Subject: Isometric forearm force rig for our wrist rehabilitation study

Hello,

Our research group studies how people push and twist with the wrist after an injury. We need a desk-top orthosis that holds the right forearm still, palm down and thumb free, and measures all three forces and all three moments that the subject makes. We will build five a year for our own experiments.

The subject sits facing the desk, with the forearm about 45 degrees across it. We will supply a surface scan of an adult man's forearm. The resting arm weighs up to 3.5 kg. The subject may push with 150 N at the wrist: down, up or to either side. Under that load the rig must not slide, and the wrist should give no more than 5 mm. Readings should be right to 10 N and 1 N m.

The rig moves between rooms, so it must stay under 3 kg and go on ordinary desk tops, 25 mm thick with a free edge, without drilling or sticking anything down. It may take up 500 x 380 mm of desk, cable aside. The underside of the forearm should lie no more than 110 mm above the desk, or the shoulder rides up. Subjects must be able to free the arm with the other hand, without tools, in about ten seconds.

We already have an amplifier with eight full-bridge inputs. It supplies 5 V and up to 120 mA in all. The rig is used indoors and wiped down between subjects, so the measuring part should be sealed to IP65 with its cable plugged in.

This is a mid-priced instrument: cost matters, but not ahead of trustworthy readings. A small force-transducer workshop will make it. They have no budget for moulds or dies, and one technician does all the assembly.

Kind regards

The designer's answer:

**What 150 N at the wrist does**

The resting arm is only 34 N, so the 150 N push sets the sizes. I put the sensor under the forearm, with the wrist 130 mm ahead of its axis and 45 mm above its top face. A vertical push then makes 150 x 0.13 = 19.5 N m. A sideways push makes the same about the upright axis, plus 150 x 0.07 = 10.5 N m of roll at the sensor's mid-height, together 22 N m. I choose a range of 50 N m, which leaves room for a jerk.

Nothing in the rig needs to move. Motors or hinges would only add play to an isometric measurement.

**Holding to the desk**

A free-standing base would need more than 15 kg just to resist the upward push, and the limit is 3 kg. So the rig is clamped. An 8 mm aluminium plate of 420 x 300 mm weighs 2.7 kg and leaves nothing for the rest. Plywood of the same outline, 15 mm thick, weighs about 1.3 kg, and a router cuts it without tooling. Bare, it would take up water each time the rig is wiped down, so the board is varnished before anything is fitted. Only the strips' seats and the dowel holes are masked, for the glue and the press fit.

Two bought bar clamps, rated at 1.5 kN each, hold the rear edge. The wrist is about 200 mm from the left one's jaw, so with that clamp alone a sideways push tries to slew the board with 30 N m. On bare wood the grip sits in a small patch under the jaw, with almost no lever. I therefore bond three rubber strips underneath, the outer two 244 mm apart. The middle one is let in 0.6 mm deeper and lies under the jaw. The first 500 N of clamping goes to the outer strips, about 300 N on the left and 200 N on the right, 97 and 147 mm from the jaw. At a friction of 0.7 they resist 0.7 x (300 x 0.097 + 200 x 0.147) = 41 N m. The middle strip then takes the other 1000 N and resists sliding.

One clamp would have to be done up hard, and a hand cannot tell how hard that is. A push 30 degrees upward tips the board about the strips' rear ends with 75 x 0.14 + 92 x 0.113 = 21 N m, and at half force one clamp holds only 750 x 0.031 = 23 N m. So the second clamp stands over the right strip, 147 mm along the edge, where it presses straight through to the desk. At half force the two press with 2 x 750 = 1500 N and hold 46 N m. About the right jaw a sideways push slews the board with only 150 x 0.095 = 14 N m, and the other two strips resist 0.7 x (300 x 0.244 + 250 x 0.147) = 77 N m.

**One sensing path**

Several single-axis load cells under a plate could give six channels, but they need flexible links and a taller, wider stack. A hexapod cut from one piece has no joints to slip, and suits a workshop that turns, mills and bonds gauges. The measuring body is 7075-T6, 50 mm high: two 14 mm flanges joined by a tube of 58 mm outside and 46 mm inside. Six windows, every other one inverted, leave six struts that lean 35 degrees in three V pairs.

A strut is about 5 mm wide in a 6 mm wall, so its section is 4.95 x 6 x cos 35 = 24 mm². At 50 N m it carries 50 / (3 x 0.026 x cos 35) = 780 N, or 32 MPa. That gives a signal of about 0.5 mV/V. Bending at the strut ends raises the peak to an estimated 160 MPa, still to be tested, against a yield of about 500 MPa. A 150 N push makes 160 x 22 / 50 = 70 MPa, against a fatigue strength of about 160 MPa.

Each strut has two full bridges on opposite flanks, so that bending cancels. A small wiring board sets them in parallel at 350 ohms. Six channels with four wires each fill a 24-pole push-pull socket exactly. At 5 V they draw at most 6 x 5 / 350 = 86 mA. Gauge leads have four-pole plugs and socket leads five-pole ones, so a socket lead cannot go into a gauge's header. Nothing is soldered inside the body.

A sleeve of 80 mm diameter protects the gauges. It is screwed to the lower flange only and stands 0.5 mm clear of the upper one, because a second load path would falsify every reading. A soft silicone ring closes that gap. Sealed-in air would push on the upper flange with about 346 Pa x 0.0044 m² = 1.5 N for each kelvin, so the lid breathes through a membrane.

**Bolting metal to wood and plastic**

Six M8 screws on a 60 mm circle hold each sensor face. The arm pulls the worst one with no more than 2 x 19.5 / (6 x 0.03) + 25 = 242 N. Below, the screws pull on 7 mm of plywood, which shrinks and creeps. Each head therefore has a disc spring and a 24 mm washer. At 1240 N that puts 3.2 MPa on the wood, and an estimated 850 N is left after 0.2 mm of shrinkage. A 2 mm acetal disc lies between sensor and board.

Above sits the pedestal, which joins a round flange to a curved forearm. Milling it in aluminium would mean a sculpted saddle for five pieces a year. I print it solid in PETG and carry the M8 clamping through steel compression sleeves, so the plastic never holds the full preload. Each sleeve's flange squeezes the plastic by 0.07 mm, which gives about 800 N.

**A half shell, not a tube**

A closed two-piece shell would be stiffer, but it needs a second fitted print and hinges or latches, and it is slower to leave. A padded trough lets the arm shift. I choose the thumb-side half of a cast, open on the little-finger side and closed by four straps of 20 mm hook-and-loop tape. An open section twists easily, and its stiffness goes with the cube of the wall. So the wall grows from 4 or 5 mm at the edges to 9 mm at the back, and the shell stays solid behind the thumb hole. Most of the rest is a lattice that ventilates the skin. Sintered PA12 makes this without supports or moulds. The shell is drawn from 13 sections of a man's forearm; the promised scan isn't in the model yet and must replace them before release.

When the wrist pushes toward the open side, its two straps carry about 150 / 4 = 38 N a leg. Their lap of some 850 mm² holds 170 N at 0.2 N/mm².

Four M6 screws join splint and pedestal, through brass sleeve nuts whose spigots act as hollow dowels. At 1.5 N m each clamps with 1.5 / (0.2 x 0.006) = 1250 N, against an estimated pull of 520 N. Both plastics creep, so what lasts of this clamping, and of the 800 N under the compression sleeves, must be measured before release.

**Putting it together**

The technician presses the dowels into the body before bonding the gauges, then fits seals and sleeve. The socket goes down the bore and out through the first window. The wiring board, plugs and lid follow. The sensor is screwed to the board from below and the pedestal to the sensor from above. Two of the splint's screws are reached through holes in its crown. Then the stitched tapes are bonded on. For service the lid pulls out with an M3 screw once the pedestal is off.

Wood and plastic let the flanges warp, and the struts feel some of it. A calibration between steel plates would, I estimate, be wrong by over 2 N m. So the sensor is calibrated in the clamped rig, with dead weights on the splint.

**Against the brief**

- Right forearm, palm down, thumb free: met as drawn, 45 degrees across the desk, with a 34 x 40 mm thumb hole.
- Three forces and three moments: met, from six struts on six of the eight inputs.
- Supply: met, 5 V and at most 86 of 120 mA.
- Desk space: met, 420 x 323 mm of the 500 x 380 mm, with the elbow end overhanging the board.
- Forearm height: met, 98 mm at the palm, the highest place, where 110 mm is allowed.
- Mass: about 2.7 kg by estimate, with both clamps, to be weighed.
- 25 mm desk, no drilling: met, the clamps span 15 + 1.5 + 25 = 41.5 mm of their nominal 100 mm.
- No sliding at 150 N: to be tested. With both clamps at half force and the push 30 degrees upward, I estimate a margin of about 2. No subject is strapped in until the rig has passed this test at half force.
- Wrist give under 5 mm: to be tested. I estimate 2.4 mm in the splint, and 1.3 mm more, worked out for one clamp, when an upward push lifts the board.
- 10 N and 1 N m: to be tested at calibration, and again when clamped to another desk. I expect under 8 N and 0.7 N m, with the largest moment error at the elbow end.
- Release in ten seconds: to be tested.
- IP65: to be tested.
- Cost: not costed.

Some weak spots stay open. With one clamp, an upward push lifts the board's front corner by an estimated 3.4 mm; the second clamp lessens this, but I have still to work out by how much. Clamping bends the board and tilts the sensor by about 0.3 degrees, so the rig is zeroed after clamping. The splint fits one forearm, and changing splint, pedestal or board means a new calibration. Which other sizes the subjects need is a question to the research group, not yet answered.

design.py (build123d, millimetres) builds the pieces and their assembly, and ends with product, the parts list, where each made piece names the folder of its shop programs. Its other words: bodies: what moves as one, the first standing still; joins: how the copies of a body hold; joints: a tree, each at 0 in the pose drawn; holds_by: the pair that keeps a setting, or hand, or load; flexible: thin and springy; stops: copies that meet at the end of a range; cables: drawn only; order: each copy with the way it comes from, and how far; show: about six seconds of the product at work; stands: false if it is held, hung or bolted down; mounted: what a wall, door or bench holds; in_place: wound, tied or threaded where it sits; limbs: a latch, tab or flap that bends as part of its piece; carries: the load of its use; yearly: how many are made in a year; spec: the ratings, loads, sizes and flows of such a product; drives: what moves each axis; tools: tool points with their payload. Part 1 of 2:

FILE: design.py
"""Isometric forearm force rig: a lattice splint on a six-axis hexapod sensor, on a board that is clamped to a desk."""
import math
import random
from bisect import bisect
from collections import namedtuple
from functools import cache

from build123d import *


ON_BASE = (Align.CENTER, Align.CENTER, Align.MIN)
HANGING = (Align.CENTER, Align.CENTER, Align.MAX)

# Board and disc; the sensor's axis is the origin
BOARD_L, BOARD_W, BOARD_T = 420, 300, 15
BOARD_LEFT, BOARD_REAR = -200, 45
BOARD_EDGE = 0.5
WASHER_D, WASHER_BORE, WASHER_T = 24, 8.4, 2  # ISO 7093 M8
SINK_D, SINK_DEPTH = 25, 8  # under the board
SPRING_D, SPRING_BORE, SPRING_T, SPRING_FREE_H, SPRING_TRAVEL = 23, 8.2, 1, 1.7, 0.52
DISC_D, DISC_T = 76, 2  # only squeezed: about 5 MPa by the screws, and 1 MPa more by the arm
DOWEL_SLIP_HOLE, DOWEL_BOARD_HOLE, DOWEL_BOARD_DEPTH = 5.1, 4.9, 5  # the dowels pass the disc freely, and are tight in the wood
# Three rubber strips. The first 500 N of the left clamp go to the outer two, which grip the desk far apart; then the middle one,
# which is let in deeper, lands right under its jaw and takes the rest. The right clamp presses on the right strip
FOOT_L, FOOT_W, FOOT_T = 294, 24, 2
FOOT_SINK, FOOT_LIFT, FOOT_PLAY = 0.5, 0.6, 0.25
FOOT_SEATS = ((-184, FOOT_SINK), (-87, FOOT_SINK + FOOT_LIFT), (60, FOOT_SINK))  # place and depth

# Both sensor faces: 6 x M8 on a 60 mm circle; two ISO 2338 m6 dowels, pressed into blind holes, which fit one way round only; three lands
BOLT_R, BOLT_COUNT, BOLT_D, BOLT_CLEAR = 30, 6, 8, 9
BOLT_TAP_DEPTH, BOLT_DRILL_D, BOLT_DRILL_DEPTH = 10, 6.8, 12
DOWEL_D, DOWEL_PRESS_HOLE, DOWEL_L, DOWEL_DEPTH = 5, 4.98, 12, 6
LOWER_DOWELS, UPPER_DOWELS = (30, 150), (35, 210)
RELIEF_W, RELIEF_DEPTH, RELIEF_ANGLES = 16, 0.5, (30, 150, 270)
CENTRING_D, CENTRING_DEPTH = 48, 2
LEAD_IN = 0.3

# Measuring body, from its lower face
SENSOR_H, FLANGE_T = 50, 14
RIM_D, RIM_H = 76, 3.5
SEAT_D, TOP_D = 74.4, 73.5  # the sleeve is screwed to the one and stands 0.5 clear of the other
WAIST_D, WAIST_FILLET = 58, 1.5
BORE_D, FLOOR_T = 46, 12
STRUTS = 6
WINDOW_H, WINDOW_HALF, STRUT_LEAN, WINDOW_R = 21, 10.8, 35, 3.2  # half width at mid height; slim struts hardly feel the flanges warp
WINDOW_FLOOR = 16  # from the axis, inside the bore
LOWER_RING, LOWER_CORD, LOWER_RING_Z, LOWER_GROOVE_D, LOWER_GROOVE_W = 72, 1.5, 11.5, 72, 2  # squeezed 17%
UPPER_RING, UPPER_CORD, UPPER_RING_Z, UPPER_GROOVE_D, UPPER_GROOVE_W = 71, 2, 43, 71.2, 2.7  # squeezed 17%
GAUGE_L, GAUGE_W, GAUGE_T = 7, 4, 0.2

# Lid: a plug that its O-ring grips and the pedestal shuts in; an M3 screw in its thread pulls it out
LID_Z, LID_T, LID_PLAY, LID_MOUTH, LID_MOUTH_H = 45.5, 4, 0.1, 48.8, 1.3
LID_RING, LID_CORD, LID_GROOVE_D, LID_GROOVE_W = 45, 1.5, 45.5, 2  # squeezed 17%
LID_BOSS_D, LID_BOSS_H, PULL_DEPTH = 9, 4, 6
# The sensor breathes through a membrane under that thread's core hole and the reliefs between the lands, so that trapped air never loads the struts
VENT_D, VENT_T = 8, 0.3

# Sleeve and label, at the measuring body's heights
SLEEVE_D, SLEEVE_TOP = 80, 48
SLEEVE_BORE, SLEEVE_MOUTH, SLEEVE_MOUTH_H = 74.5, 75.3, 1.2  # the mouth is wider than either seal
# Three ISO 10642 M3 x 8 at the back, below the seal. The socket's spot faces, the countersinks and the seat are bare, which bonds the body to the cable's shield
SLEEVE_SCREW_ANGLES, SLEEVE_SCREW_Z, SLEEVE_SCREW_L = (15, 75, 135), 8, 8
M3, M3_CLEAR, M3_CORE, M3_SINK, M3_HEAD = 3, 3.4, 2.5, 7, 6.72
SLEEVE_TAP_DEPTH, CORE_PAST_TAP = 6.2, 1
LABEL_L, LABEL_H, LABEL_T, LABEL_Z, LABEL_START = 80, 24, 0.2, 14, -151

# Wiring board, on two standoffs from the fixed flange, within a finger's reach under the lid
PCB_D, PCB_T = 42, 1.6
PCB_SCREW_R, PCB_SCREW_L, PCB_HOLE, PCB_TAP_DEPTH = 4.5, 6, 3.2, 7
SPACER_AF, SPACER_H, SPACER_STUD = 5.5, 20, 6
# JST SH, top entry, one 0.6 mm core to a contact: an outer header for each gauge, and an inner one for each channel's lead to the socket
GAUGE_HEADER_R, LEAD_HEADER_R = 18, 10
# A channel's plug brings the 5 V. It has a fifth pole, left empty in the middle, which makes it too wide for a gauge's header
GAUGE_POLES, CHANNEL_POLES, POLE_PITCH = 4, 5, 1
HEADER_END, HEADER_W, HEADER_H, HEADER_FLOOR = 1.5, 2.9, 4.25, 1.3  # an end lies so far past the last pole
CRIMP_END, CRIMP_W, CRIMP_H, CRIMP_KEY, CRIMP_TIGHT = 1, 1.9, 5, 0.6, 0.04
RIBBON_T = 0.6

# Push-pull connector, along its axis from the sleeve's outer spot face
SOCKET_Z, SPOT_X, SPOT_D = 24, 39.2, 16
# The socket is pushed through the sleeve from inside, and two flats keep it from turning. Its flange lands on a second spot face, metal on metal
BACK_SPOT_X, BACK_SPOT_D = 37.4, 16.5
CUTOUT_D, CUTOUT_FLATS, CUTOUT_R = 12.2, 10.6, 1.5
SOCKET_THREAD, SOCKET_PITCH, SOCKET_FLATS, SOCKET_THREAD_END = 12, 0.5, 10.5, 2.3  # M12 x 0.5
SOCKET_FLANGE_D, SOCKET_FLANGE_T, SOCKET_TAIL_D, SOCKET_TAIL = 16, 3, 11, 7.5
GASKET_RING, GASKET_CORD, GASKET_GROOVE_D, GASKET_GROOVE_DEPTH = 12.5, 1, 15, 0.8  # an O-ring in the flange, squeezed 20%
RING_NUT_D, RING_NUT_T, RING_NUT_SLOT_W, RING_NUT_SLOT_DEPTH = 15, 1.8, 1.5, 0.7  # tightened to 1.5 N m, with a liquid thread lock
SOCKET_COLLAR_D, SOCKET_END, SOCKET_BORE = 10, 6, 9
INSERT_END, CUP_L = -4.2, 2
CONTACT_RINGS = ((0, 1), (1.6, 8), (3, 15))  # radius and count
LATCH_Z, LATCH_H, LATCH_GROOVE_W = -2.7, 0.4, 1.4
PLUG_D, PLUG_START, PLUG_GRIP_END, PLUG_RING_END, PLUG_END = 13.5, 3.5, 13.5, 15, 16
BOOT_NECK_D, BOOT_TAPER, BOOT_END = 11, (27, 31), 46
BOOT_SLOTS = ((34, 0), (37.5, 90), (43.5, 90))  # place and turn
BOOT_GROOVE_Z = 40.5
CABLE_D = 7
CAP_D, CAP_H, CAP_EYE_X = 12, 8.5, 7.8
LANYARD_D, FERRULE_D, FERRULE_L, FERRULE_NECK_D, FERRULE_TAPER = 1, 2.8, 7, 1.7, 1.5
SOCKET_CAP_AT, SOCKET_CAP_TILT = (71, -3), 35
PLUG_CAP_AT, PLUG_CAP_TURN = (34, 38), 160  # lies behind the sensor

# Pedestal and splint, in the arm's frame: x to the fingers, y to the thumb, z from the sensor's top face
ARM_YAW = -45
PEDESTAL_D, PEDESTAL_H = 76, 24
SADDLE_PLAY, CHANNEL_W, CHANNEL_Z = 0.4, 23, 16.5
# Steel compression sleeves; their M8 screws take a liquid thread lock and are tightened to 12 N m, which puts 240 MPa on a sleeve's foot
BUSH_D, BUSH_TIGHT, BUSH_BORE, BUSH_TOP, BUSH_EDGE = 11, 0.07, 8.5, 8, 0.2
BUSH_SQUEEZE = 0.07
BUSH_FLANGE_D, BUSH_FLANGE_T, BUSH_SINK_D = 13, 1.5, 13.5
# The splint's sole stands in a recess of the pedestal, and is bolted through it between the M8 screws
SOLE_D, SOLE_Z, SOLE_H, SOLE_PLAY, HEAD_POCKET_D = 69, 13, 19, 0.4, 14.5
SOLE_SCREW_R, SOLE_SCREW_ANGLES = 27, (15, 135, 195, 315)
# ISO 10642. They run in freely, wet with a liquid thread lock of a kind that plastics bear, so that all of their 1.5 N m clamps: 1250 N each
M6, M6_CLEAR, M6_HEAD, M6_L, M6_HEAD_Z = 6, 6.6, 13.44, 16, 23
# A sleeve nut is pressed in from below, against its hexagon; its spigot stands in a reamed hole of the sole as a hollow dowel
NUT_D, NUT_TIGHT, NUT_PLAY, NUT_SPIGOT = 9, 0.08, 0.02, 4.5
NUT_AF, NUT_FLANGE_T, NUT_SEAT_Z, NUT_POCKET_PLAY = 13, 3, 4, 0.3
DRIVER_HOLE = 9
FULLNESS = (4, 2.4)  # of the section below and above its widest line
# x; the arm's little-finger side and the shell's thumb side; underside and crown; y of the lower and the upper edge; wall at the edges and at the back.
# The elbow end is flared. The thumb side follows a man's forearm, and is thick so that the open section bears 150 N at the wrist
SHELL_ROWS = [
    (-55, -58, 41, 16, 85, -25, 11, 4, 4),
    (-48, -57, 39, 18, 84, -31, 7, 4, 5),
    (-40, -56, 37, 19, 83, -34, 4, 4, 6),
    (-25, -55, 36, 18, 83, -35, 2, 5, 8),
    (0, -53, 34, 18, 83, -36, -1, 5, 9),
    (30, -51, 31, 18, 81, -36, -3, 5, 9),
    (70, -47, 27, 20, 79, -32, -9, 5, 9),
    (104, -42, 23, 18, 77, -28, -16, 5, 9),
    (137, -41, 23, 14, 76, -26, -20, 5, 8),
    (160, -42, 28, 16, 75, -26, -20, 5, 7),
    (180, -44, 35, 19, 73, -26, -14, 4, 5),
    (200, -45, 38, 22, 70, -23, -4, 4, 4),
    (209, -45, 37, 25, 69, -10, 5, 4, 4),
]
RIM_ROUND, ELBOW_EDGE_R, PALM_EDGE_R, THUMB_EDGE_R = 2.6, 1.2, 0.8, 1.5
WRIST, WRIST_FORCE = (130, -9, 45), 150
THUMB_AT, THUMB_WAY, THUMB_L, THUMB_W = (171, 17, 28), (0, 5, -6), 34, 40
CELL_COLUMNS = [*range(-42, 130, 13), *range(139, 200, 10)]
CELLS_ROUND, CELL_SCATTER, SHELL_RIM, CELL_REACH = 12, 0.13, 7, 6.5
CELL_WEB, PALM_WEB = 3.4, 2.6
SOLE_END, SOLE_TOP = 60, 40  # solid round the pedestal
COLLAR_FROM, COLLAR_TO = 135, 165  # solid behind the thumb hole, where a twist of the hand passes

# Hook-and-loop tape, as it lies round the forearm; each starts on the thumb side
# way: heading about x, skew, lean; bends: flat length before it, middle radius, angle, skew of its line; end: the last flat length; cut: the skew of that end
Tape = namedtuple("Tape", "start way bends end cut", defaults=[0])
TAPE_W, HOOK_T, LOOP_T = 20, 1, 1.5  # moulded hooks, 0.2 N/mm2 in shear; the wrist straps lap 850 mm2 and carry 38 N each
STRAP_BACK, STRAP_OPEN = 180, 110
HOOK_BANDS = {  # each runs under the shell and up the open side
    "A": Tape((-6, 26, 73.5), (-47, -9, 4), [(3, 26, -45, -6), (17, 17, -76, -6), (4, 39, -11, -3), (35, 42, -23, -23), (7, 10, -75, 5), (6, 47, -8, 26)], 12),
    "B": Tape((51, 21.5, 71), (-49, -10, 5), [(3, 23, -42, -7), (18, 16, -69, -3), (3, 22, -21, -1), (37, 21, -19, -8), (4, 10, -50, 3), (4, 36, -29, 12)], 4),
    "C": Tape((115, 18.5, 66), (-60, 3, 1), [(3, 28, -32, 1), (17, 14, -31, -2), (3, 12, -53, -5), (33, 10, -44, 19), (9, 10, -41, -20), (4, 41, -36, -11), (4, 22, -19, -8), (3, 12, -4, -5)], 3),
    "D": Tape((138, 20, 63.5), (-59, -7, -3), [(4, 14, -27, -15), (10, 54, -13, -22), (6, 13, -76, 1), (33, 11, -34, 13), (10, 10, -56, -30), (9, 13, -17, 7), (4, 30, -54, 15), (3, 16, -4, 10)], 4),
}
BAND_TABS = {  # a second tape, stitched on askew, doubles each wrist band where it leaves the shell's lower edge
    "C": Tape((119, -5.5, 13.4), (-175.5, -3, -7.5), [(15, 11, -44, 19)], 13, -20),
    "D": Tape((162, -6.5, 13.1), (-173.5, -1, 9), [(15.5, 11, -49, 30)], 8.5, -10),
}
STRAPS = {
    "A": Tape((-4, 36, 39), (90, -16, -5), [(14, 27, 36, -15), (3, 24, 38, -11), (4, 66, 14, -7), (7, 35, 22, 16), (16, 14, 45, -4), (3, 16, 7, 1), (3, 118, 35, 4), (6, 58, -7, -18)], 16),
    "B": Tape((52, 30.5, 39.5), (91, -10, -6), [(14, 24, 33, -9), (3, 21, 41, -8), (5, 56, 12, -2), (7, 16, 26, 7), (22, 15, 50, 1), (6, 43, 36, 1), (8, 15, -22, 15)], 7, 30),
    "C": Tape((108, 24.5, 39), (88, 0, 1), [(10, 29, 30, 3), (3, 18, 45, 0), (4, 54, 27, -9), (3, 14, 37, -12), (7, 23, 21, -5), (3, 46, 48, -4), (4, 128, -6, 6)], 4),
    "D": Tape((145, 27, 37), (93, -1, 6), [(15, 23, 32, 2), (3, 20, 39, 1), (4, 42, 17, 5), (7, 27, 33, 4), (6, 17, 26, -15), (3, 35, 50, -17), (10, 52, -24, 26), (9, 16, -29, 13), (5, 40, -30, -1)], 18),
}

# Two bar clamps 100 x 50, each from the tip of its fixed jaw on the board. The place is the left one's; the right one stands alike over the right strip
CLAMP_AT, CLAMP_YAW = (-93.5, 4.5), 47
JAW_L, JAW_W, JAW_H, JAW_RIB, JAW_FOOT_L, JAW_FLANGE, JAW_RELIEF = 76, 14, 16.5, 5, 18, 3, 1
JAW_NOSE, JAW_BLEND, JAW_EDGE = 2, 1.5, 0.6
EYE_L, EYE_W = 19, 12
RAIL_W, RAIL_T, RAIL_END = 15, 5, -125
DESK_T = 25
THROAT, ARM_H, ARM_PLAY = 50, 18, 0.1
SPINDLE_D, SPINDLE_PITCH, SPINDLE_TRAVEL = 8, 1.25, 10
PAD_D, PAD_H, HANDLE_D, HANDLE_L, STOP_H = 18, 8, 20, 60, 4

PCB_Z = FLOOR_T + SPACER_H
BUSH_L, BUSH_SEAT_Z = BUSH_TOP - BUSH_SQUEEZE, BUSH_TOP - BUSH_FLANGE_T
SLEEVE_SCREW_R = (SLEEVE_D - M3_SINK + M3_HEAD) / 2
NUT_NECK, NUT_TOP = SOLE_Z - NUT_SEAT_Z - 1, SOLE_Z - NUT_SEAT_Z + NUT_SPIGOT
FOOT_Y = BOARD_REAR - BOARD_W / 2
SPRING_H = SPRING_FREE_H - SPRING_TRAVEL
BASE_HEAD_Z = SINK_DEPTH - WASHER_T - SPRING_H
SOCKET_WALL = SPOT_X - BACK_SPOT_X
RAIL_X = JAW_L - EYE_L / 2
SPINDLE_X = RAIL_X - RAIL_W / 2 - THROAT
PAD_GAPS = [DESK_T + depth - FOOT_SINK for _, depth in FOOT_SEATS[1:]]  # up to the middle and the right foot
PAD_TOP = -BOARD_T - (FOOT_T - FOOT_SINK) - DESK_T
ARM_TOP = PAD_TOP - PAD_H - SPINDLE_TRAVEL
HANDLE_TOP = ARM_TOP - ARM_H - SPINDLE_TRAVEL
BOARD_Z = HANDLE_L - HANDLE_TOP - BOARD_T  # the board's underside, above the end of the clamp's handle
SENSOR_Z = BOARD_Z + BOARD_T + DISC_T
TOP_Z = SENSOR_Z + SENSOR_H
BOLT_ANGLES = [360 * k / BOLT_COUNT for k in range(BOLT_COUNT)]
WINDOW_ANGLES = [360 * k / STRUTS for k in range(STRUTS)]
STRUT_ANGLES = [a + 180 / STRUTS for a in WINDOW_ANGLES]
STRUT_R = (WAIST_D + BORE_D) / 4
GAUGE_ASIDE = 90 / STRUTS  # of a gauge's header from its strut
GAUGE_ANGLES = [a + side * GAUGE_ASIDE for a in STRUT_ANGLES for side in (-1, 1)]
PCB_SCREWS = [(PCB_SCREW_R, 0), (-PCB_SCREW_R, 0)]


def polar(r, angle):
    return r * math.cos(math.radians(angle)), r * math.sin(math.radians(angle))


def bolts(turn=0):
    return [polar(BOLT_R, a + turn) for a in BOLT_ANGLES]


def dowels(angles, turn=0):
    return [polar(BOLT_R, a + turn) for a in angles]


def sole_screws():
    return [polar(SOLE_SCREW_R, a) for a in SOLE_SCREW_ANGLES]


def sleeve_screws(r):
    """Places at radius r, with z outward."""
    return [Plane((*polar(r, a), SLEEVE_SCREW_Z), z_dir=(*polar(1, a), 0)).location for a in SLEEVE_SCREW_ANGLES]


def turned(profile):
    """The half section (radius, height) of a round piece, to be revolved about z."""
    with BuildSketch(Plane.XZ, mode=Mode.PRIVATE) as half:
        Polygon(*profile, align=None)
    return half.sketch


def drilled(d, depth, core_d, core_depth, point=140, lead_in=LEAD_IN):
    """The half section of a blind hole below z = 0: lead-in, thread or reamed length, core, drill point."""
    r, core = d / 2, core_d / 2
    tip = core_depth + core / math.tan(math.radians(point / 2))
    return turned([(0, 0), (r + lead_in, 0), (r, -lead_in), (r, -depth), (core, -depth), (core, -core_depth), (0, -tip)])


def blind_hole(*sizes, **ends):
    with BuildPart(mode=Mode.PRIVATE) as hole:
        revolve(drilled(*sizes, **ends), Axis.Z)
    return hole.part


def m3_hole(depth, **ends):
    return blind_hole(M3, depth, M3_CORE, depth + CORE_PAST_TAP, **ends)


# ---------------------------------------------------------------- base

def make_board():
    with BuildPart() as board:
        with Locations((BOARD_LEFT, BOARD_REAR)):
            Box(BOARD_L, BOARD_W, BOARD_T, align=(Align.MIN, Align.MAX, Align.MIN))
        chamfer(board.edges().group_by(Axis.Z)[-1], BOARD_EDGE)
        with Locations(Plane.XY.offset(BOARD_T)):
            with Locations(*bolts()):
                Hole(BOLT_CLEAR / 2)
            with Locations(*dowels(LOWER_DOWELS)):
                Hole(DOWEL_BOARD_HOLE / 2, DOWEL_BOARD_DEPTH)
        with Locations(*bolts()):
            Cylinder(SINK_D / 2, SINK_DEPTH, align=ON_BASE, mode=Mode.SUBTRACT)
        for x, depth in FOOT_SEATS:
            with BuildSketch(), Locations((x, FOOT_Y)):
                SlotOverall(FOOT_L + 2 * FOOT_PLAY, FOOT_W + 2 * FOOT_PLAY, rotation=90)
            extrude(amount=depth, mode=Mode.SUBTRACT)
    return board.part


def make_rubber_foot():
    with BuildPart() as foot:
        with BuildSketch():
            SlotOverall(FOOT_L, FOOT_W, rotation=90)
        extrude(amount=FOOT_T)
    return foot.part


def make_lower_disc():
    with BuildPart() as disc:
        Cylinder(DISC_D / 2, DISC_T, align=ON_BASE)
        with Locations(*bolts()):
            Hole(BOLT_CLEAR / 2)
        with Locations(*dowels(LOWER_DOWELS)):
            Hole(DOWEL_SLIP_HOLE / 2)
    return disc.part


# ---------------------------------------------------------------- sensor

def window_corners():
    """A window across and up, about its middle, wide end down."""
    spread = WINDOW_H / 2 * math.tan(math.radians(STRUT_LEAN))
    wide, narrow, h = WINDOW_HALF + spread, WINDOW_HALF - spread, WINDOW_H / 2
    return [(-wide, -h), (wide, -h), (narrow, h), (-narrow, h)]


def window_plane(k, r=0):
    """Looks out through window k; every other window stands on its head, which leaves the struts in three V pairs."""
    out = Vector(*polar(1, WINDOW_ANGLES[k]))
    return Plane(out * r + Vector(0, 0, SENSOR_H / 2), x_dir=Vector(0, 0, (-1) ** k).cross(out), z_dir=out)


def make_measuring_body():
    rim, seat, waist, top, bore, centring, c = RIM_D / 2, SEAT_D / 2, WAIST_D / 2, TOP_D / 2, BORE_D / 2, CENTRING_D / 2, LEAD_IN
    upper = SENSOR_H - FLANGE_T
    with BuildPart() as body:
        with BuildSketch(Plane.XZ) as half:
            Polygon((0, CENTRING_DEPTH), (centring, CENTRING_DEPTH), (centring, 0), (rim - c, 0), (rim, c), (rim, RIM_H), (seat, RIM_H),
                    (seat, FLANGE_T - (seat - top)), (top, FLANGE_T), (waist, FLANGE_T), (waist, upper), (top, upper), (top, SENSOR_H - c), (top - c, SENSOR_H),
                    (LID_MOUTH / 2, SENSOR_H), (centring, SENSOR_H - LID_MOUTH_H), (centring, LID_Z), (bore, LID_Z), (bore, FLOOR_T), (0, FLOOR_T), align=None)
            fillet([v for v in half.vertices() if math.isclose(v.X, waist)], WAIST_FILLET)
            for root, z, width in ((LOWER_GROOVE_D, LOWER_RING_Z, LOWER_GROOVE_W), (UPPER_GROOVE_D, UPPER_RING_Z, UPPER_GROOVE_W)):
                with Locations((root / 2, z)):
                    Rectangle(rim, width, align=(Align.MIN, Align.CENTER), mode=Mode.SUBTRACT)
        revolve(axis=Axis.Z)
        for k in range(STRUTS):
            with BuildSketch(window_plane(k, WINDOW_FLOOR)) as window:
                Polygon(*window_corners(), align=None)
                fillet(window.vertices(), WINDOW_R)
            extrude(amount=rim - WINDOW_FLOOR, mode=Mode.SUBTRACT)
        thread = blind_hole(BOLT_D, BOLT_TAP_DEPTH, BOLT_DRILL_D, BOLT_DRILL_DEPTH, point=180)
        dowel = blind_hole(DOWEL_PRESS_HOLE, DOWEL_DEPTH + 0.5, DOWEL_D - 0.2, DOWEL_DEPTH + 1.5, lead_in=RELIEF_DEPTH + c)
        for z, flip, pins in ((SENSOR_H, 0, UPPER_DOWELS), (0, 180, LOWER_DOWELS)):
            with Locations(*[Location((x, y, z), (flip, 0, 0)) for x, y in bolts()]):
                add(thread, mode=Mode.SUBTRACT)
            with Locations(*[Location((x, y, z), (flip, 0, 0)) for x, y in dowels(pins)]):
                add(dowel, mode=Mode.SUBTRACT)
            with Locations(*[Location((*polar(BOLT_R, a), z), (0, 0, a)) for a in RELIEF_ANGLES]):
                Box(BOLT_R, RELIEF_W, 2 * RELIEF_DEPTH, mode=Mode.SUBTRACT)
        board_thread, sleeve_thread = m3_hole(PCB_TAP_DEPTH), m3_hole(SLEEVE_TAP_DEPTH, point=118)
        with Locations(*[(x, y, FLOOR_T) for x, y in PCB_SCREWS]):
            add(board_thread, mode=Mode.SUBTRACT)
        with Locations(*sleeve_screws(seat)):
            add(sleeve_thread, mode=Mode.SUBTRACT)
    return body.part


def make_sleeve():
    outer, bore, c = SLEEVE_D / 2, SLEEVE_BORE / 2, LEAD_IN
    with BuildPart() as sleeve:
        revolve(turned([(SLEEVE_MOUTH / 2, RIM_H), (outer - c, RIM_H), (outer, RIM_H + c), (outer, SLEEVE_TOP - c), (outer - c, SLEEVE_TOP),
                        (bore + c, SLEEVE_TOP), (bore, SLEEVE_TOP - c), (bore, RIM_H + SLEEVE_MOUTH_H)]), Axis.Z)
        spot = Plane((SPOT_X, 0, SOCKET_Z), x_dir=(0, 1, 0), z_dir=(1, 0, 0))
        with Locations(spot):
            Cylinder(SPOT_D / 2, SOCKET_END, align=ON_BASE, mode=Mode.SUBTRACT)
        with Locations(spot.offset(-SOCKET_WALL)):
            Cylinder(BACK_SPOT_D / 2, SOCKET_FLANGE_T, align=HANGING, mode=Mode.SUBTRACT)
        with BuildSketch(spot) as cutout:
            Circle(CUTOUT_D / 2)
            Rectangle(SPOT_D, CUTOUT_FLATS, mode=Mode.INTERSECT)
            fillet(cutout.vertices().filter_by(lambda corner: abs(corner.Y) > CUTOUT_R), CUTOUT_R)
        extrude(amount=-SOCKET_WALL, mode=Mode.SUBTRACT)
        with Locations(*sleeve_screws(outer)):
            CounterSinkHole(M3_CLEAR / 2, M3_SINK / 2, SLEEVE_SCREW_L, 90)
    return sleeve.part


def make_lid():
    with BuildPart() as lid:
        Cylinder((CENTRING_D - LID_PLAY) / 2, LID_T, align=ON_BASE)
        chamfer(lid.edges().filter_by(GeomType.CIRCLE), LEAD_IN)
        Cylinder(LID_BOSS_D / 2, LID_BOSS_H, align=HANGING)
        with BuildSketch(Plane.XZ), Locations((LID_GROOVE_D / 2, LID_T / 2)):
            Rectangle(LID_CORD, LID_GROOVE_W, align=(Align.MIN, Align.CENTER))
        revolve(axis=Axis.Z, mode=Mode.SUBTRACT)
        pull_thread = blind_hole(M3, PULL_DEPTH, M3_CORE, LID_T + LID_BOSS_H + 1)
        with Locations((0, 0, LID_T)):
            add(pull_thread, mode=Mode.SUBTRACT)
    return lid.part


def make_vent():
    with BuildPart() as vent:
        Cylinder(VENT_D / 2, VENT_T, align=HANGING)
    return vent.part


def make_label():
    with BuildPart() as label:
        with BuildSketch(Plane.XZ):
            with Locations((SLEEVE_D / 2, 0)):
                Rectangle(LABEL_T, LABEL_H, align=Align.MIN)
        revolve(axis=Axis.Z, revolution_arc=math.degrees(LABEL_L / ((SLEEVE_D + LABEL_T) / 2)))
    return label.part


def make_wiring_board():
    with BuildPart() as pcb:
        Cylinder(PCB_D / 2, PCB_T, align=ON_BASE)
        with Locations(*PCB_SCREWS):
            Hole(PCB_HOLE / 2)
    return pcb.part


def over_poles(poles, end):
    return (poles - 1) * POLE_PITCH + 2 * end


def crimp_section(poles, play=0):
    """Across a lead's plug, with the two rebates that key it."""
    width, length = CRIMP_W + play, over_poles(poles, CRIMP_END) + play
    with BuildSketch(mode=Mode.PRIVATE) as section:
        Rectangle(width, length)
        with Locations(*[(width / 2, side * (length - CRIMP_KEY) / 2) for side in (1, -1)]):
            Rectangle(CRIMP_KEY, CRIMP_KEY, align=(Align.MAX, Align.CENTER), mode=Mode.SUBTRACT)
    return section.sketch


def make_board_header(poles=GAUGE_POLES):  # without its pins
    with BuildPart() as header:
        Box(HEADER_W, over_poles(poles, HEADER_END), HEADER_H, align=ON_BASE)
        extrude(Pos(0, 0, HEADER_FLOOR) * crimp_section(poles, -CRIMP_TIGHT), HEADER_H, mode=Mode.SUBTRACT)
    return header.part


def make_lead_plug(poles=GAUGE_POLES):
    with BuildPart() as plug:
        extrude(crimp_section(poles), CRIMP_H)
        with Locations((0, 0, CRIMP_H)):  # grip
            Box(HEADER_W, over_poles(poles, HEADER_END), 1, align=HANGING)
    return plug.part


def make_channel_header():
    return make_board_header(CHANNEL_POLES)


def make_channel_plug():
    return make_lead_plug(CHANNEL_POLES)


def header_place(r, angle):
    """On the wiring board; the solder tails of the inner and the outer ring face each other."""
    return Location((*polar(r, angle), PCB_Z + PCB_T), (0, 0, angle + 180 * (r == GAUGE_HEADER_R)))


def make_strain_gauge():
    with BuildPart() as gauge:
        Box(GAUGE_L, GAUGE_W, GAUGE_T / 2, align=ON_BASE)
        with Locations((-GAUGE_L / 10, 0)), GridLocations(0.375 * GAUGE_L, 0.45 * GAUGE_W, 2, 2):  # two lengthwise and two crosswise grids
            Box(GAUGE_L / 3, 0.4 * GAUGE_W, GAUGE_T, align=ON_BASE)
        with Locations((GAUGE_L * 0.4, 0)), GridLocations(1, GAUGE_W / 4, 1, 4):  # solder tabs
            Cylinder(GAUGE_W / 12, 2 * GAUGE_T, align=ON_BASE)
    return gauge.part


def flank(k, side):
    """A slanted side of window k, with z into the window."""
    window, (sin, cos) = window_plane(k), polar(1, 90 - STRUT_LEAN)
    return Plane(window.origin + window.x_dir * side * WINDOW_HALF, z_dir=-window.x_dir * side * cos - window.y_dir * sin)


def gauge_place(k, side):
    """On a flank of window k, square over the strut's middle and along its axis, so that a strut's two gauges face each other; tabs toward the fixed flange."""
    turn = side * (-1) ** k
    face, other = flank(k, side), flank((k + turn) % STRUTS, side)
    middle = Vector(*polar(STRUT_R, WINDOW_ANGLES[k] + turn * 180 / STRUTS), SENSOR_H / 2)
    axis = face.z_dir.cross(other.z_dir)
    return Plane(middle.project_to_plane(face), x_dir=axis if axis.Z < 0 else -axis, z_dir=face.z_dir).location


# ---------------------------------------------------------------- connector

def make_socket():
    thread, flange, tail, collar, bore = SOCKET_THREAD / 2, SOCKET_FLANGE_D / 2, SOCKET_TAIL_D / 2, SOCKET_COLLAR_D / 2, SOCKET_BORE / 2
    face, back, c = -SOCKET_WALL, -SOCKET_WALL - SOCKET_FLANGE_T, LEAD_IN
    with BuildPart() as socket:
        revolve(turned([(bore, -SOCKET_TAIL), (tail, -SOCKET_TAIL), (tail, back), (flange, back), (flange, face), (thread, face), (thread, SOCKET_THREAD_END - c),
                        (thread - c, SOCKET_THREAD_END), (collar, SOCKET_THREAD_END), (collar, SOCKET_END), (bore + c, SOCKET_END), (bore, SOCKET_END - c)]), Axis.Z)
        with BuildSketch(Plane.XY.offset(face)):
            Circle(GASKET_GROOVE_D / 2)
            Circle(GASKET_RING / 2, mode=Mode.SUBTRACT)
        extrude(amount=-GASKET_GROOVE_DEPTH, mode=Mode.SUBTRACT)
        with Locations((0, 0, LATCH_Z)):  # groove for the plug's latches
            Cylinder(bore + LATCH_H + 0.1, LATCH_GROOVE_W, align=HANGING, mode=Mode.SUBTRACT)
        with Locations(*[(0, side * (SOCKET_FLATS + SOCKET_THREAD) / 2, face) for side in (1, -1)]):  # flats on the thread
            Box(SOCKET_THREAD, SOCKET_THREAD, SOCKET_END, align=ON_BASE, mode=Mode.SUBTRACT)
    return socket.part


def make_socket_insert():
    with BuildPart() as insert:
        with Locations((0, 0, -SOCKET_TAIL)):
            Cylinder(SOCKET_BORE / 2, SOCKET_TAIL + INSERT_END, align=ON_BASE)
            for r, count in CONTACT_RINGS:  # solder cups
                with PolarLocations(r, count):
                    Cylinder(0.35, CUP_L, align=HANGING)
    return insert.part


def make_socket_nut():
    bore, rim, c = SOCKET_THREAD / 2, RING_NUT_D / 2, LEAD_IN
    with BuildPart() as nut:
        revolve(turned([(bore + c, 0), (rim, 0), (rim, RING_NUT_T - c), (rim - c, RING_NUT_T), (bore, RING_NUT_T), (bore, c)]), Axis.Z)
        with Locations((0, 0, RING_NUT_T)):  # slots for a peg spanner
            Box(RING_NUT_SLOT_W, SPOT_D, RING_NUT_SLOT_DEPTH, align=HANGING, mode=Mode.SUBTRACT)
    return nut.part


def make_plug():
    nose, grip, tip = SOCKET_BORE / 2 - 0.04, PLUG_D / 2, INSERT_END + 0.2
    skirt, barb = SOCKET_COLLAR_D / 2 + 0.1, LATCH_Z - 0.05
    with BuildPart() as plug:
        revolve(turned([(0, SOCKET_END + 2), (nose - 0.5, SOCKET_END + 2), (nose - 0.5, tip), (nose - 0.1, tip), (nose + LATCH_H, barb), (nose, barb), (nose, SOCKET_END),
                        (skirt, SOCKET_END), (skirt, PLUG_START), (grip, PLUG_START), (grip, PLUG_GRIP_END), (grip - 0.5, PLUG_GRIP_END),
                        (grip - 0.5, PLUG_RING_END), (grip - 1.2, PLUG_RING_END), (grip - 1.2, PLUG_END), (0, PLUG_END)]), Axis.Z)
        with Locations((0, 0, tip)), PolarLocations(nose, 6):  # slits between the latch fingers
            Box(2, 1, SOCKET_END - tip - 0.5, align=ON_BASE, mode=Mode.SUBTRACT)
        with Locations(*[(0, 0, PLUG_GRIP_END - 1.5 * k) for k in range(1, 6)]):  # grip grooves
            Torus(grip + 0.1, 0.4, mode=Mode.SUBTRACT)
    return plug.part


def make_plug_boot():
    body, neck, cable = PLUG_D / 2, BOOT_NECK_D / 2, CABLE_D / 2
    with BuildPart() as boot:
        revolve(turned([(0, PLUG_END), (body - 0.5, PLUG_END), (body, PLUG_END + 0.5), (body, BOOT_TAPER[0]), (neck, BOOT_TAPER[1]), (neck - 0.3, BOOT_END - 0.6),
                        (neck - 0.9, BOOT_END), (cable, BOOT_END), (cable, BOOT_TAPER[1]), (0, BOOT_TAPER[1])]), Axis.Z)
        for z, turn in BOOT_SLOTS:  # bend relief
            with Locations((0, 0, z)), PolarLocations(1, 2, start_angle=turn):
                Box(neck, PLUG_D, 1.3, align=(Align.MIN, Align.CENTER, Align.CENTER), mode=Mode.SUBTRACT)
        with Locations((0, 0, BOOT_GROOVE_Z)):  # seat of the lanyard
            Torus(neck, LANYARD_D / 2 + 0.05, mode=Mode.SUBTRACT)
        with Locations((0, body - 0.6, sum(BOOT_TAPER) / 2 - 4)):  # keying mark
            Sphere(1.4)
    return boot.part


def make_dust_cap():
    with BuildPart() as cap:
        Cylinder(CAP_D / 2, CAP_H)
        fillet(cap.edges().filter_by(GeomType.CIRCLE), 0.5)
        with Locations((0, 0, CAP_H / 2)):
            CounterBoreHole(SOCKET_BORE / 2, SOCKET_COLLAR_D / 2, SOCKET_END - SOCKET_THREAD_END, CAP_H - 1)
        with Locations(Location((-CAP_EYE_X, 0, 0), (90, 0, 0))):
            Torus(1.6, 0.5)
    return cap.part


def lanyard(ring, ring_r, path, ferrule_at):
    """A cord with a crimped noose round the connector's axis at x = ring, which runs along path to a cap's eye."""
    barrel, neck, end = FERRULE_D / 2, FERRULE_NECK_D / 2, FERRULE_L / 2
    with BuildPart() as ferrule:
        revolve(turned([(0, -end), (neck, -end), (barrel, FERRULE_TAPER - end), (barrel, end - FERRULE_TAPER), (neck, end), (0, end)]), Axis.Z)
    with BuildPart() as wire:
        with Locations(Plane((ring, 0, SOCKET_Z), z_dir=(1, 0, 0))):
            Torus(ring_r, LANYARD_D / 2)
        with BuildLine() as run:
            Spline(*path)
        with BuildSketch(Plane(run.line @ 0, z_dir=run.line % 0)):
            Circle(LANYARD_D / 2 - 0.05)
        sweep()
        for t in ferrule_at:
            with Locations(Plane(run.line @ t, z_dir=run.line % t)):
                add(ferrule.part)
    return wire.part


def socket_cap_place():
    sin, cos = polar(1, 90 - SOCKET_CAP_TILT)
    return Location((*SOCKET_CAP_AT, (CAP_H / 2 - 0.5) * cos + (CAP_D / 2 - 0.5) * sin + 0.5 - DISC_T), (SOCKET_CAP_TILT, 0, 0))


def plug_cap_place():
    return Location((*PLUG_CAP_AT, CAP_H / 2 - DISC_T), (0, 0, PLUG_CAP_TURN))


def make_socket_lanyard():
    ring, r, z = SPOT_X + (SOCKET_THREAD_END + PLUG_START) / 2, (SOCKET_COLLAR_D + LANYARD_D) / 2, SOCKET_Z
    eye = (socket_cap_place() * Pos(-CAP_EYE_X - 1.6, 0, 0)).position
    return lanyard(ring, r, [(ring, 0, z - r), (ring, 0, z - r - 3), (ring + 2, -1, z - 14), (51, -2, 5.5), eye - Vector(5, 0, 0), eye], [0.36, 0.85])


def make_plug_lanyard():
    ring, r, z = SPOT_X + BOOT_GROOVE_Z, BOOT_NECK_D / 2, SOCKET_Z
    eye = (plug_cap_place() * Pos(-CAP_EYE_X - 1.6, 0, 0)).position
    return lanyard(ring, r, [(ring, 0, z + r), (ring, 0, 39), (71, 6, 52), (61, 13, 55), (49, 25, 50), (43, 33, 31), eye + Vector(0, 0, 10), eye], [0.055, 0.95])


# ---------------------------------------------------------------- splint and pedestal

def shell_row(x):
    """The sizes of SHELL_ROWS at x, on curves through the rows that never overshoot them."""
    xs = [row[0] for row in SHELL_ROWS]
    k = min(max(bisect(xs, x) - 1, 0), len(xs) - 2)
    step = xs[k + 1] - xs[k]
    t, sizes = (x - xs[k]) / step, []
    for column in list(zip(*SHELL_ROWS))[1:]:
        rates = [(b - a) / (q - p) for a, b, p, q in zip(column, column[1:], xs, xs[1:])]
        slopes = [rates[0], *(2 * p * q / (p + q) if p * q > 0 else 0 for p, q in zip(rates, rates[1:])), rates[-1]]
        sizes.append((1 - t) ** 2 * ((1 + 2 * t) * column[k] + t * step * slopes[k]) + t * t * ((3 - 2 * t) * column[k + 1] + (t - 1) * step * slopes[k + 1]))
    return sizes


def arm_point(x, angle, lift=0.0):
    """A point lift outside the shell's outer face; angle 0 is the thumb side, pi / 2 the crown."""
    near, far, low, high = shell_row(x)[:4]
    a, b, cos, sin = (far - near) / 2, (high - low) / 2, math.cos(angle), math.sin(angle)
    n = FULLNESS[sin > 0]
    r = (abs(cos / a) ** n + abs(sin / b) ** n) ** (-1 / n)
    out = Vector(0, math.copysign(abs(cos / a) ** (n - 1) / a, cos), math.copysign(abs(sin / b) ** (n - 1) / b, sin)).normalized()
    return Vector(x, near + a + r * cos, low + b + r * sin) + out * lift


def shell_edges(x):
    """The angles of the lower and the upper edge."""
    near, far, low, high, *edges = shell_row(x)[:6]
    a, b = (far - near) / 2, (high - low) / 2
    return [side * math.atan2(b * (1 - abs((y - near - a) / a) ** n) ** (1 / n), y - near - a) for side, y, n in zip((-1, 1), edges, FULLNESS)]


def arm_line(x, start, end, lift, swell=0.0, steps=16):
    """A line round the arm, lift outside the shell's outer face at its ends and swell more at its middle."""
    points = [arm_point(x, start + (end - start) * k / steps, lift + swell * math.sin(math.pi * k / steps) ** 2) for k in range(steps + 1)]
    return Edge.make_spline(points, parameters=list(range(steps + 1)))


def wall_line(x, share):
    """From edge to edge, this share of the wall under the outer face."""
    edge, back = shell_row(x)[6:]
    return arm_line(x, *shell_edges(x), -share * edge, -share * (back - edge))


def shell_section(x):
    """An open C with round edges."""
    outer, inner = wall_line(x, 0), wall_line(x, 1)
    lower, upper = (Edge.make_bezier(outer @ t, *(side @ t + (side % t) * way * RIM_ROUND for side in (outer, inner)), inner @ t) for t, way in ((0, -1), (1, 1)))
    return Face(Wire([outer, upper, inner, lower]))


def shell_stations():
    first, last = SHELL_ROWS[0][0], SHELL_ROWS[-1][0]
    return [first + (last - first) * (k / 36 - 0.08 * math.sin(math.tau * k / 36)) for k in range(37)]


@cache
def cell_corner(gap, level):
    """The point and the way round, in the middle of the wall, between columns gap and gap + 1 and level half cells up from the lower rim."""
    columns = [2 * CELL_COLUMNS[0] - CELL_COLUMNS[1], *CELL_COLUMNS, 2 * CELL_COLUMNS[-1] - CELL_COLUMNS[-2]]
    scatter, step = random.Random(100 * gap + level), columns[gap + 1] - columns[gap]
    along, up = (scatter.uniform(-CELL_SCATTER, CELL_SCATTER) for _ in "xy")
    line = wall_line(columns[gap] + step * (0.5 + (-1) ** (gap + level + 1) / 6 + along), 0.5)
    t = 0.5 + ((level / 2 + up) / CELLS_ROUND - 0.5) * (1 - (2 * SHELL_RIM - CELL_WEB) / line.length)
    return line @ t, line % t


def lattice_cells():
    """Irregular six-sided vents. The rim, the sole on the pedestal, the collar and the edges of the thumb and driver holes stay solid."""
    thumb, cells = Plane(THUMB_AT, x_dir=(1, 0, 0), z_dir=THUMB_WAY), []
    for i, x in enumerate(CELL_COLUMNS, 1):
        for level in range(1 + i % 2, 2 * CELLS_ROUND, 2):
            corners, ways = zip(*[cell_corner(gap, level + up) for gap, up in ((i - 1, -1), (i - 1, 0), (i - 1, 1), (i, 1), (i, 0), (i, -1))])
            at, across = sum(corners, Vector()) / 6, (corners[2] + corners[3] - corners[0] - corners[5]) / 2
            seen = thumb.to_local_coords(at)
            by_thumb = seen.Z > -THUMB_W / 2 and math.hypot(seen.X / (THUMB_L / 2 + SHELL_RIM), seen.Y / (THUMB_W / 2 + SHELL_RIM)) < 1
            on_sole = at.Z < SOLE_TOP and at.X < SOLE_END
            by_driver = any(math.hypot(at.X - a, at.Y - b) < DRIVER_HOLE + CELL_WEB for a, b in sole_screws() if b > 0)
            if not (by_thumb or on_sole or by_driver or COLLAR_FROM < x < COLLAR_TO):
                place = Plane(at, x_dir=across, z_dir=across.cross(corners[4] - corners[1]))
                # Narrower in a bend, so that the webs stay blunt on the skin
                narrow = 1 - math.radians(ways[0].get_angle(ways[2])) * shell_row(x)[7] / 4 / across.length
                with BuildSketch(place, mode=Mode.PRIVATE) as cell:
                    Polygon(*[(p.X * narrow, p.Y) for p in map(place.to_local_coords, corners)], align=None)
                    offset(amount=-(PALM_WEB if x > THUMB_AT[0] else CELL_WEB) / 2, kind=Kind.INTERSECTION)
                cells.append(cell.sketch.face())
    return cells

def saddle(lift):
    """The lower half of the forearm over the pedestal, lift outside the shell's outer face."""
    lines = [arm_line(PEDESTAL_D * k / 7, -math.pi, 0, lift) for k in range(-4, 5)]
    with BuildPart(mode=Mode.PRIVATE) as room:
        loft([Face(Wire([line, Edge.make_line(line @ 1, line @ 0)])) for line in lines])
    return room.part


def sole():
    """Two pads that rise into the shell's wall; the first hook band passes between them."""
    with BuildPart(mode=Mode.PRIVATE) as pads:
        with BuildSketch(Plane.XY.offset(SOLE_Z)):
            Circle(SOLE_D / 2)
            Rectangle(CHANNEL_W, PEDESTAL_D, mode=Mode.SUBTRACT)
        extrude(amount=SOLE_H)
        with Locations(*[(x, y, CHANNEL_Z) for x, y in bolts(-ARM_YAW)]):
            Cylinder(HEAD_POCKET_D / 2, BUSH_TOP, align=HANGING, mode=Mode.SUBTRACT)
        add(saddle(-2), mode=Mode.SUBTRACT)
    return pads.part


def make_splint():
    with BuildPart() as splint:
        loft([shell_section(x) for x in shell_stations()])
        for end, radius in ((0, ELBOW_EDGE_R), (-1, PALM_EDGE_R)):
            fillet(splint.faces().filter_by(GeomType.PLANE).sort_by(Axis.X)[end].edges(), radius)
        with BuildSketch(Plane(THUMB_AT, x_dir=(1, 0, 0), z_dir=THUMB_WAY).offset(-THUMB_W / 2)):
            Ellipse(THUMB_L / 2, THUMB_W / 2)
        extrude(amount=THUMB_W, mode=Mode.SUBTRACT)
        fillet(splint.edges(Select.LAST).filter_by(GeomType.BSPLINE), THUMB_EDGE_R)
        add(sole())
        with Locations(*[(x, y, M6_HEAD_Z) for x, y in sole_screws()]):
            CounterSinkHole(M6_CLEAR / 2, M6_HEAD / 2, 2 * M6_L, 90)
        spigot = blind_hole(NUT_D, NUT_SPIGOT + 0.5, NUT_D - 0.2, NUT_SPIGOT + 1, point=118)
        with Locations(*[Location((x, y, SOLE_Z), (180, 0, 0)) for x, y in sole_screws()]):
            add(spigot, mode=Mode.SUBTRACT)
        with Locations(*[(x, y, SOLE_TOP) for x, y in sole_screws() if y > 0]):
            Cylinder(DRIVER_HOLE / 2, SENSOR_H, align=ON_BASE, mode=Mode.SUBTRACT)
        extrude(lattice_cells(), amount=CELL_REACH, both=True, mode=Mode.SUBTRACT, clean=False)
    return splint.part


def nut_places(z):
    """A corner of each hexagon points outward, and its flats face the M8 screws."""
    return [Location((*polar(SOLE_SCREW_R, a), z), (0, 0, a)) for a in SOLE_SCREW_ANGLES]


def make_pedestal():
    with BuildPart() as pedestal:
        Cylinder(PEDESTAL_D / 2, PEDESTAL_H, align=ON_BASE)
        chamfer(pedestal.edges().sort_by(Axis.Z)[0], LEAD_IN)
        add(saddle(SADDLE_PLAY), mode=Mode.SUBTRACT)
        with Locations((0, 0, CHANNEL_Z)):  # channel for the first hook band
            Box(CHANNEL_W, 2 * PEDESTAL_D, PEDESTAL_H, align=ON_BASE, mode=Mode.SUBTRACT)
        with Locations((0, 0, SOLE_Z)):  # seat of the splint's sole
            Cylinder(SOLE_D / 2 + SOLE_PLAY, PEDESTAL_H, align=ON_BASE, mode=Mode.SUBTRACT)
        with Locations(*[(x, y, PEDESTAL_H) for x, y in bolts(-ARM_YAW)]):
            CounterBoreHole(BUSH_D / 2, BUSH_SINK_D / 2, PEDESTAL_H - BUSH_SEAT_Z)
        with Locations(*sole_screws()):
            Hole(NUT_D / 2)
        with BuildSketch(), Locations(*nut_places(0)):
            RegularPolygon((NUT_AF + NUT_POCKET_PLAY) / 2, 6, major_radius=False)
        extrude(amount=NUT_SEAT_Z, mode=Mode.SUBTRACT)
        dowel = blind_hole(DOWEL_D, DOWEL_DEPTH + 1, DOWEL_D - 0.2, DOWEL_DEPTH + 2, point=118)
        with Locations(*[Location((x, y, 0), (180, 0, 0)) for x, y in dowels(UPPER_DOWELS, -ARM_YAW)]):
            add(dowel, mode=Mode.SUBTRACT)
    return pedestal.part


def make_sleeve_nut():  # z = 0 is the face that bears on the pedestal
    bore, shank, spigot, c = M6 / 2, (NUT_D + NUT_TIGHT) / 2, (NUT_D - NUT_PLAY) / 2, LEAD_IN
    with BuildPart() as nut:
        with BuildSketch():
            RegularPolygon(NUT_AF / 2, 6, major_radius=False)
        extrude(amount=-NUT_FLANGE_T)
        revolve(turned([(0, 0), (shank, 0), (shank, NUT_NECK), (spigot, NUT_NECK + c), (spigot, NUT_TOP - c), (spigot - c, NUT_TOP), (0, NUT_TOP)]), Axis.Z)
        with Locations((0, 0, NUT_TOP)):
            CounterSinkHole(bore, bore + c, counter_sink_angle=90)
    return nut.part


def make_compression_sleeve():
    bore, body, flange, neck = BUSH_BORE / 2, (BUSH_D + BUSH_TIGHT) / 2, BUSH_FLANGE_D / 2, BUSH_L - BUSH_FLANGE_T
    with BuildPart() as bush:
        revolve(turned([(bore, 0), (body - BUSH_EDGE, 0), (body, 3 * BUSH_EDGE), (body, neck), (flange, neck), (flange, BUSH_L), (bore, BUSH_L)]), Axis.Z)
    return bush.part


# ---------------------------------------------------------------- straps

def tape_start(tape):
    """The middle of the first end: x along the tape, z square to its face."""
    heading, skew, lean = tape.way
    return Pos(*tape.start) * Rot(heading, 0, 0) * Rot(0, 0, 90 + skew) * Rot(lean, 0, 0)


def tape_sections(tape, thickness):
    """The cross sections of each flat and each bend in turn. A skew bend winds the tape along the bend's axis."""
    def section(place, skew):
        shear = TAPE_W / 2 * math.tan(math.radians(skew))
        return place * Face(Wire.make_polygon([(i * shear, i * TAPE_W / 2, j * thickness / 2) for i, j in ((-1, -1), (1, -1), (1, 1), (-1, 1))]))

    place = tape_start(tape)
    runs = [[section(place, 0)]]
    for flat, radius, angle, skew in tape.bends:
        axis = Pos(0, 0, math.copysign(radius, angle)) * Rot(0, 0, -skew)
        lead = radius * math.radians(abs(angle)) * math.tan(math.radians(skew))
        steps = [place * Pos(flat, 0, 0) * axis * Pos(0, lead * k / 6, 0) * Rot(0, -angle * k / 6, 0) * axis.inverse() for k in range(7)]
        arc, place = [section(step, skew) for step in steps], steps[-1]
        runs[-1].append(arc[0])
        runs += [arc, [arc[-1]]]
    runs[-1].append(section(place * Pos(tape.end, 0, 0), tape.cut))
    return runs


def laid_tape(tape, thickness):
    with BuildPart() as band:
        for sections in tape_sections(tape, thickness):
            loft(sections, ruled=len(sections) == 2, clean=False)
    return band.part


def make_hook_band(name):
    return laid_tape(HOOK_BANDS[name], HOOK_T)


def make_band_tab(name):
    return laid_tape(BAND_TABS[name], HOOK_T)


def make_strap(name):
    return laid_tape(STRAPS[name], LOOP_T)


# ---------------------------------------------------------------- bar clamp

def make_clamp_jaw():
    deck = JAW_RELIEF + JAW_FLANGE
    with BuildPart() as jaw:
        with BuildSketch(Plane.XY.offset(JAW_RELIEF)) as plan:  # rib with a blunt nose, and the eye that it blends into
            with Locations((RAIL_X, 0)):
                Rectangle(RAIL_X - JAW_NOSE / 2, JAW_RIB, align=(Align.MAX, Align.CENTER))
                Rectangle(EYE_L, EYE_W)
            fillet(plan.vertices().filter_by(lambda corner: corner.X > JAW_NOSE), JAW_BLEND)
        extrude(amount=JAW_H - JAW_RELIEF)
        with BuildSketch(Plane.XZ):  # the back falls to the nose
            with BuildLine():
                crest = TangentArc((RAIL_X, JAW_H), (0, 0.37 * JAW_H), tangent=(-1, 0))
                Polyline(crest @ 1, (0, JAW_H), crest @ 0)
            make_face()
        extrude(amount=JAW_W / 2, both=True, mode=Mode.SUBTRACT)
        back = jaw.faces().filter_by(lambda face: face.normal_at().Z > 0.5)
        fillet(back.edges().filter_by(lambda edge: edge.center().X > JAW_NOSE and not math.isclose(edge.center().X, RAIL_X)), JAW_EDGE)
        with BuildSketch(Plane.YZ) as section:  # flange, blended into the rib
            Polygon((0, 0), (JAW_W / 2, 0), (JAW_W / 2, JAW_FLANGE), (JAW_RIB / 2, deck - 0.5), (JAW_RIB / 2 - JAW_EDGE, deck + JAW_BLEND), (0, deck + JAW_BLEND), align=None)
            fillet(section.vertices().filter_by_position(Axis.Y, JAW_FLANGE, JAW_FLANGE), JAW_EDGE)
            fillet(section.vertices().filter_by_position(Axis.Y, deck - 0.5, deck - 0.5), JAW_BLEND)
            mirror(about=Plane.YZ)
        extrude(amount=JAW_L)
        with BuildSketch():  # round toe
            with BuildLine():
                toe = ThreePointArc((4 * JAW_NOSE, -JAW_W), (0.1, 0), (4 * JAW_NOSE, JAW_W))
                Polyline(toe @ 1, (-JAW_NOSE, JAW_W), (-JAW_NOSE, -JAW_W), toe @ 0)
            make_face()
        extrude(amount=JAW_H, mode=Mode.SUBTRACT)
        with Locations((JAW_FOOT_L, 0)):  # only the foot bears
            Box(JAW_L, JAW_W, JAW_RELIEF, align=(Align.MIN, Align.CENTER, Align.MIN), mode=Mode.SUBTRACT)
        with Locations((RAIL_X, 0)):
            Box(RAIL_W, RAIL_T, JAW_H, align=ON_BASE, mode=Mode.SUBTRACT)
    return jaw.part


def make_clamp_rail():
    with BuildPart() as rail:
        with Locations((RAIL_X, 0, RAIL_END)):
            Box(RAIL_W, RAIL_T, JAW_H - 1 - RAIL_END, align=ON_BASE)
            Box(STOP_H, RAIL_T + 3, STOP_H, align=ON_BASE)  # pressed stop
    return rail.part


def make_clamp_arm():
    bottom = ARM_TOP - ARM_H
    with BuildPart() as arm:
        with BuildSketch(Plane.XZ):
            Polygon((SPINDLE_X, bottom + 4), (RAIL_X, bottom), (RAIL_X, ARM_TOP), (SPINDLE_X, ARM_TOP), align=None)
        extrude(amount=JAW_RIB / 2, both=True)
        with BuildSketch(Plane.XY.offset(ARM_TOP)):
            with Locations(((SPINDLE_X + RAIL_X) / 2, 0)):
                Rectangle(RAIL_X - SPINDLE_X, EYE_W - 1)
        extrude(amount=-JAW_FLANGE)
        with BuildSketch(Plane.XY.offset(ARM_TOP)):
            with Locations((RAIL_X, 0)):
                RectangleRounded(EYE_L + 3, EYE_W, 1)
            with Locations((SPINDLE_X, 0)):
                Circle(SPINDLE_D)
        extrude(amount=-ARM_H)
        with Locations((RAIL_X, 0, bottom)):
            Box(RAIL_W + 2 * ARM_PLAY, RAIL_T + 2 * ARM_PLAY, ARM_H, align=ON_BASE, mode=Mode.SUBTRACT)
        with Locations((SPINDLE_X, 0, ARM_TOP)):
            Hole(SPINDLE_D / 2)
    return arm.part


def make_clamp_spindle():  # the swivel pad is one with the spindle
    screw, pad, under = SPINDLE_D / 2, PAD_D / 2, PAD_TOP - PAD_H
    with BuildPart() as spindle:
        revolve(turned([(0, HANDLE_TOP - HANDLE_L / 2), (screw, HANDLE_TOP - HANDLE_L / 2), (screw, under), (screw + 2, under), (pad, PAD_TOP - 2), (pad, PAD_TOP), (0, PAD_TOP)]), Axis.Z)
    return spindle.part


def make_clamp_handle():
    with BuildPart() as handle:
        with BuildSketch(Plane.XZ):
            with BuildLine():
                grip = Spline((0.35 * HANDLE_D, 0), (0.36 * HANDLE_D, -0.2 * HANDLE_L), (HANDLE_D / 2, -0.7 * HANDLE_L), (0.3 * HANDLE_D, -HANDLE_L))
                Polyline(grip @ 1, (0, -HANDLE_L), (0, -HANDLE_L / 2), (SPINDLE_D / 2, -HANDLE_L / 2), (SPINDLE_D / 2, 0), grip @ 0)
            make_face()
        revolve(axis=Axis.Z)
        with Locations((0, 0, -0.7 * HANDLE_L)), PolarLocations(HANDLE_D / 2 + 1.5, 6):  # finger flutes
            Cylinder(2.5, HANDLE_L, mode=Mode.SUBTRACT)
    return handle.part


# ---------------------------------------------------------------- standard parts

def screw(d, length, head, key, key_depth):
    """A screw along -z from its bearing face, with the head's outline (radius, height) and a hexagon socket."""
    with BuildPart() as part:
        revolve(turned([(0, -length), (0.425 * d, -length), (d / 2, 0.075 * d - length), *head, (0, head[-1][1])]), Axis.Z)
        with BuildSketch(Plane.XY.offset(head[-1][1])):
            RegularPolygon(key / 2, 6, major_radius=False)
        extrude(amount=-key_depth, mode=Mode.SUBTRACT)
    return part.part


def make_base_screw():  # ISO 7380 M8 x 20
    return screw(BOLT_D, 20, [(4, 0), (7, 0), (7, 0.7), (6.3, 1.8), (4.8, 3.4), (2.95, 4.4)], 5, 2.6)


def make_pedestal_screw():  # ISO 4762 M8 x 16
    return screw(BOLT_D, 16, [(4, 0), (6.5, 0), (6.5, 7.2), (5.8, 8)], 6, 4.4)


def make_splint_screw():  # ISO 10642 M6 x 16
    return screw(M6, M6_L, [(M6 / 2, (M6 - M6_HEAD) / 2), (M6_HEAD / 2, 0)], 4, 2.6)


def make_sleeve_screw():  # ISO 10642 M3 x 8
    return screw(M3, SLEEVE_SCREW_L, [(M3 / 2, (M3 - M3_HEAD) / 2), (M3_HEAD / 2, 0)], 2, 1.3)


def make_board_screw():  # ISO 4762 M3 x 6
    return screw(M3, PCB_SCREW_L, [(1.5, 0), (2.75, 0), (2.75, 2.7), (2.45, 3)], 2.5, 1.6)


def make_base_washer():
    with BuildPart() as washer:
        Cylinder(WASHER_D / 2, WASHER_T, align=ON_BASE)
        Hole(WASHER_BORE / 2)
    return washer.part


def make_base_spring():  # as fitted; the rim stands on z = 0
    rim, bore = SPRING_D / 2, SPRING_BORE / 2
    with BuildPart() as spring:
        revolve(turned([(rim, 0), (rim, SPRING_T), (bore, SPRING_H), (bore, SPRING_H - SPRING_T)]), Axis.Z)
    return spring.part


def make_board_spacer():
    with BuildPart() as standoff:
        with BuildSketch():
            RegularPolygon(SPACER_AF / 2, 6, major_radius=False, rotation=30)
        extrude(amount=SPACER_H)
        Cylinder(M3 / 2, SPACER_STUD, align=HANGING)
        chamfer(standoff.edges().group_by(Axis.Z)[0], LEAD_IN)
        with Locations((0, 0, SPACER_H)):
            Hole(M3 / 2, SPACER_STUD)
    return standoff.part


def make_dowel():
    with BuildPart() as pin:
        Cylinder(DOWEL_D / 2, DOWEL_L, align=ON_BASE)
        chamfer(pin.edges().filter_by(GeomType.CIRCLE), DOWEL_D / 10)
    return pin.part


def make_o_ring(bore, cord):
    with BuildPart() as seal:
        Torus((bore + cord) / 2, cord / 2)
    return seal.part


BOARD = Pos(0, 0, BOARD_Z)
SENSOR = Pos(0, 0, SENSOR_Z)
ARM = Location((0, 0, TOP_Z), (0, 0, ARM_YAW))
CONNECTOR = Plane((SPOT_X, 0, SENSOR_Z + SOCKET_Z), x_dir=(0, 1, 0), z_dir=(1, 0, 0)).location
OUTER_HEADERS = [header_place(GAUGE_HEADER_R, a) for a in GAUGE_ANGLES]
INNER_HEADERS = [header_place(LEAD_HEADER_R, a) for a in STRUT_ANGLES]
CLAMPS = [Location((CLAMP_AT[0] + x - FOOT_SEATS[1][0], CLAMP_AT[1], BOARD_Z + BOARD_T), (0, 0, CLAMP_YAW)) for x, _ in FOOT_SEATS[1:]]

if __name__ == "__main__":
    gauge, dowel, cap, bush, nut, spacer = make_strain_gauge(), make_dowel(), make_dust_cap(), make_compression_sleeve(), make_sleeve_nut(), make_board_spacer()
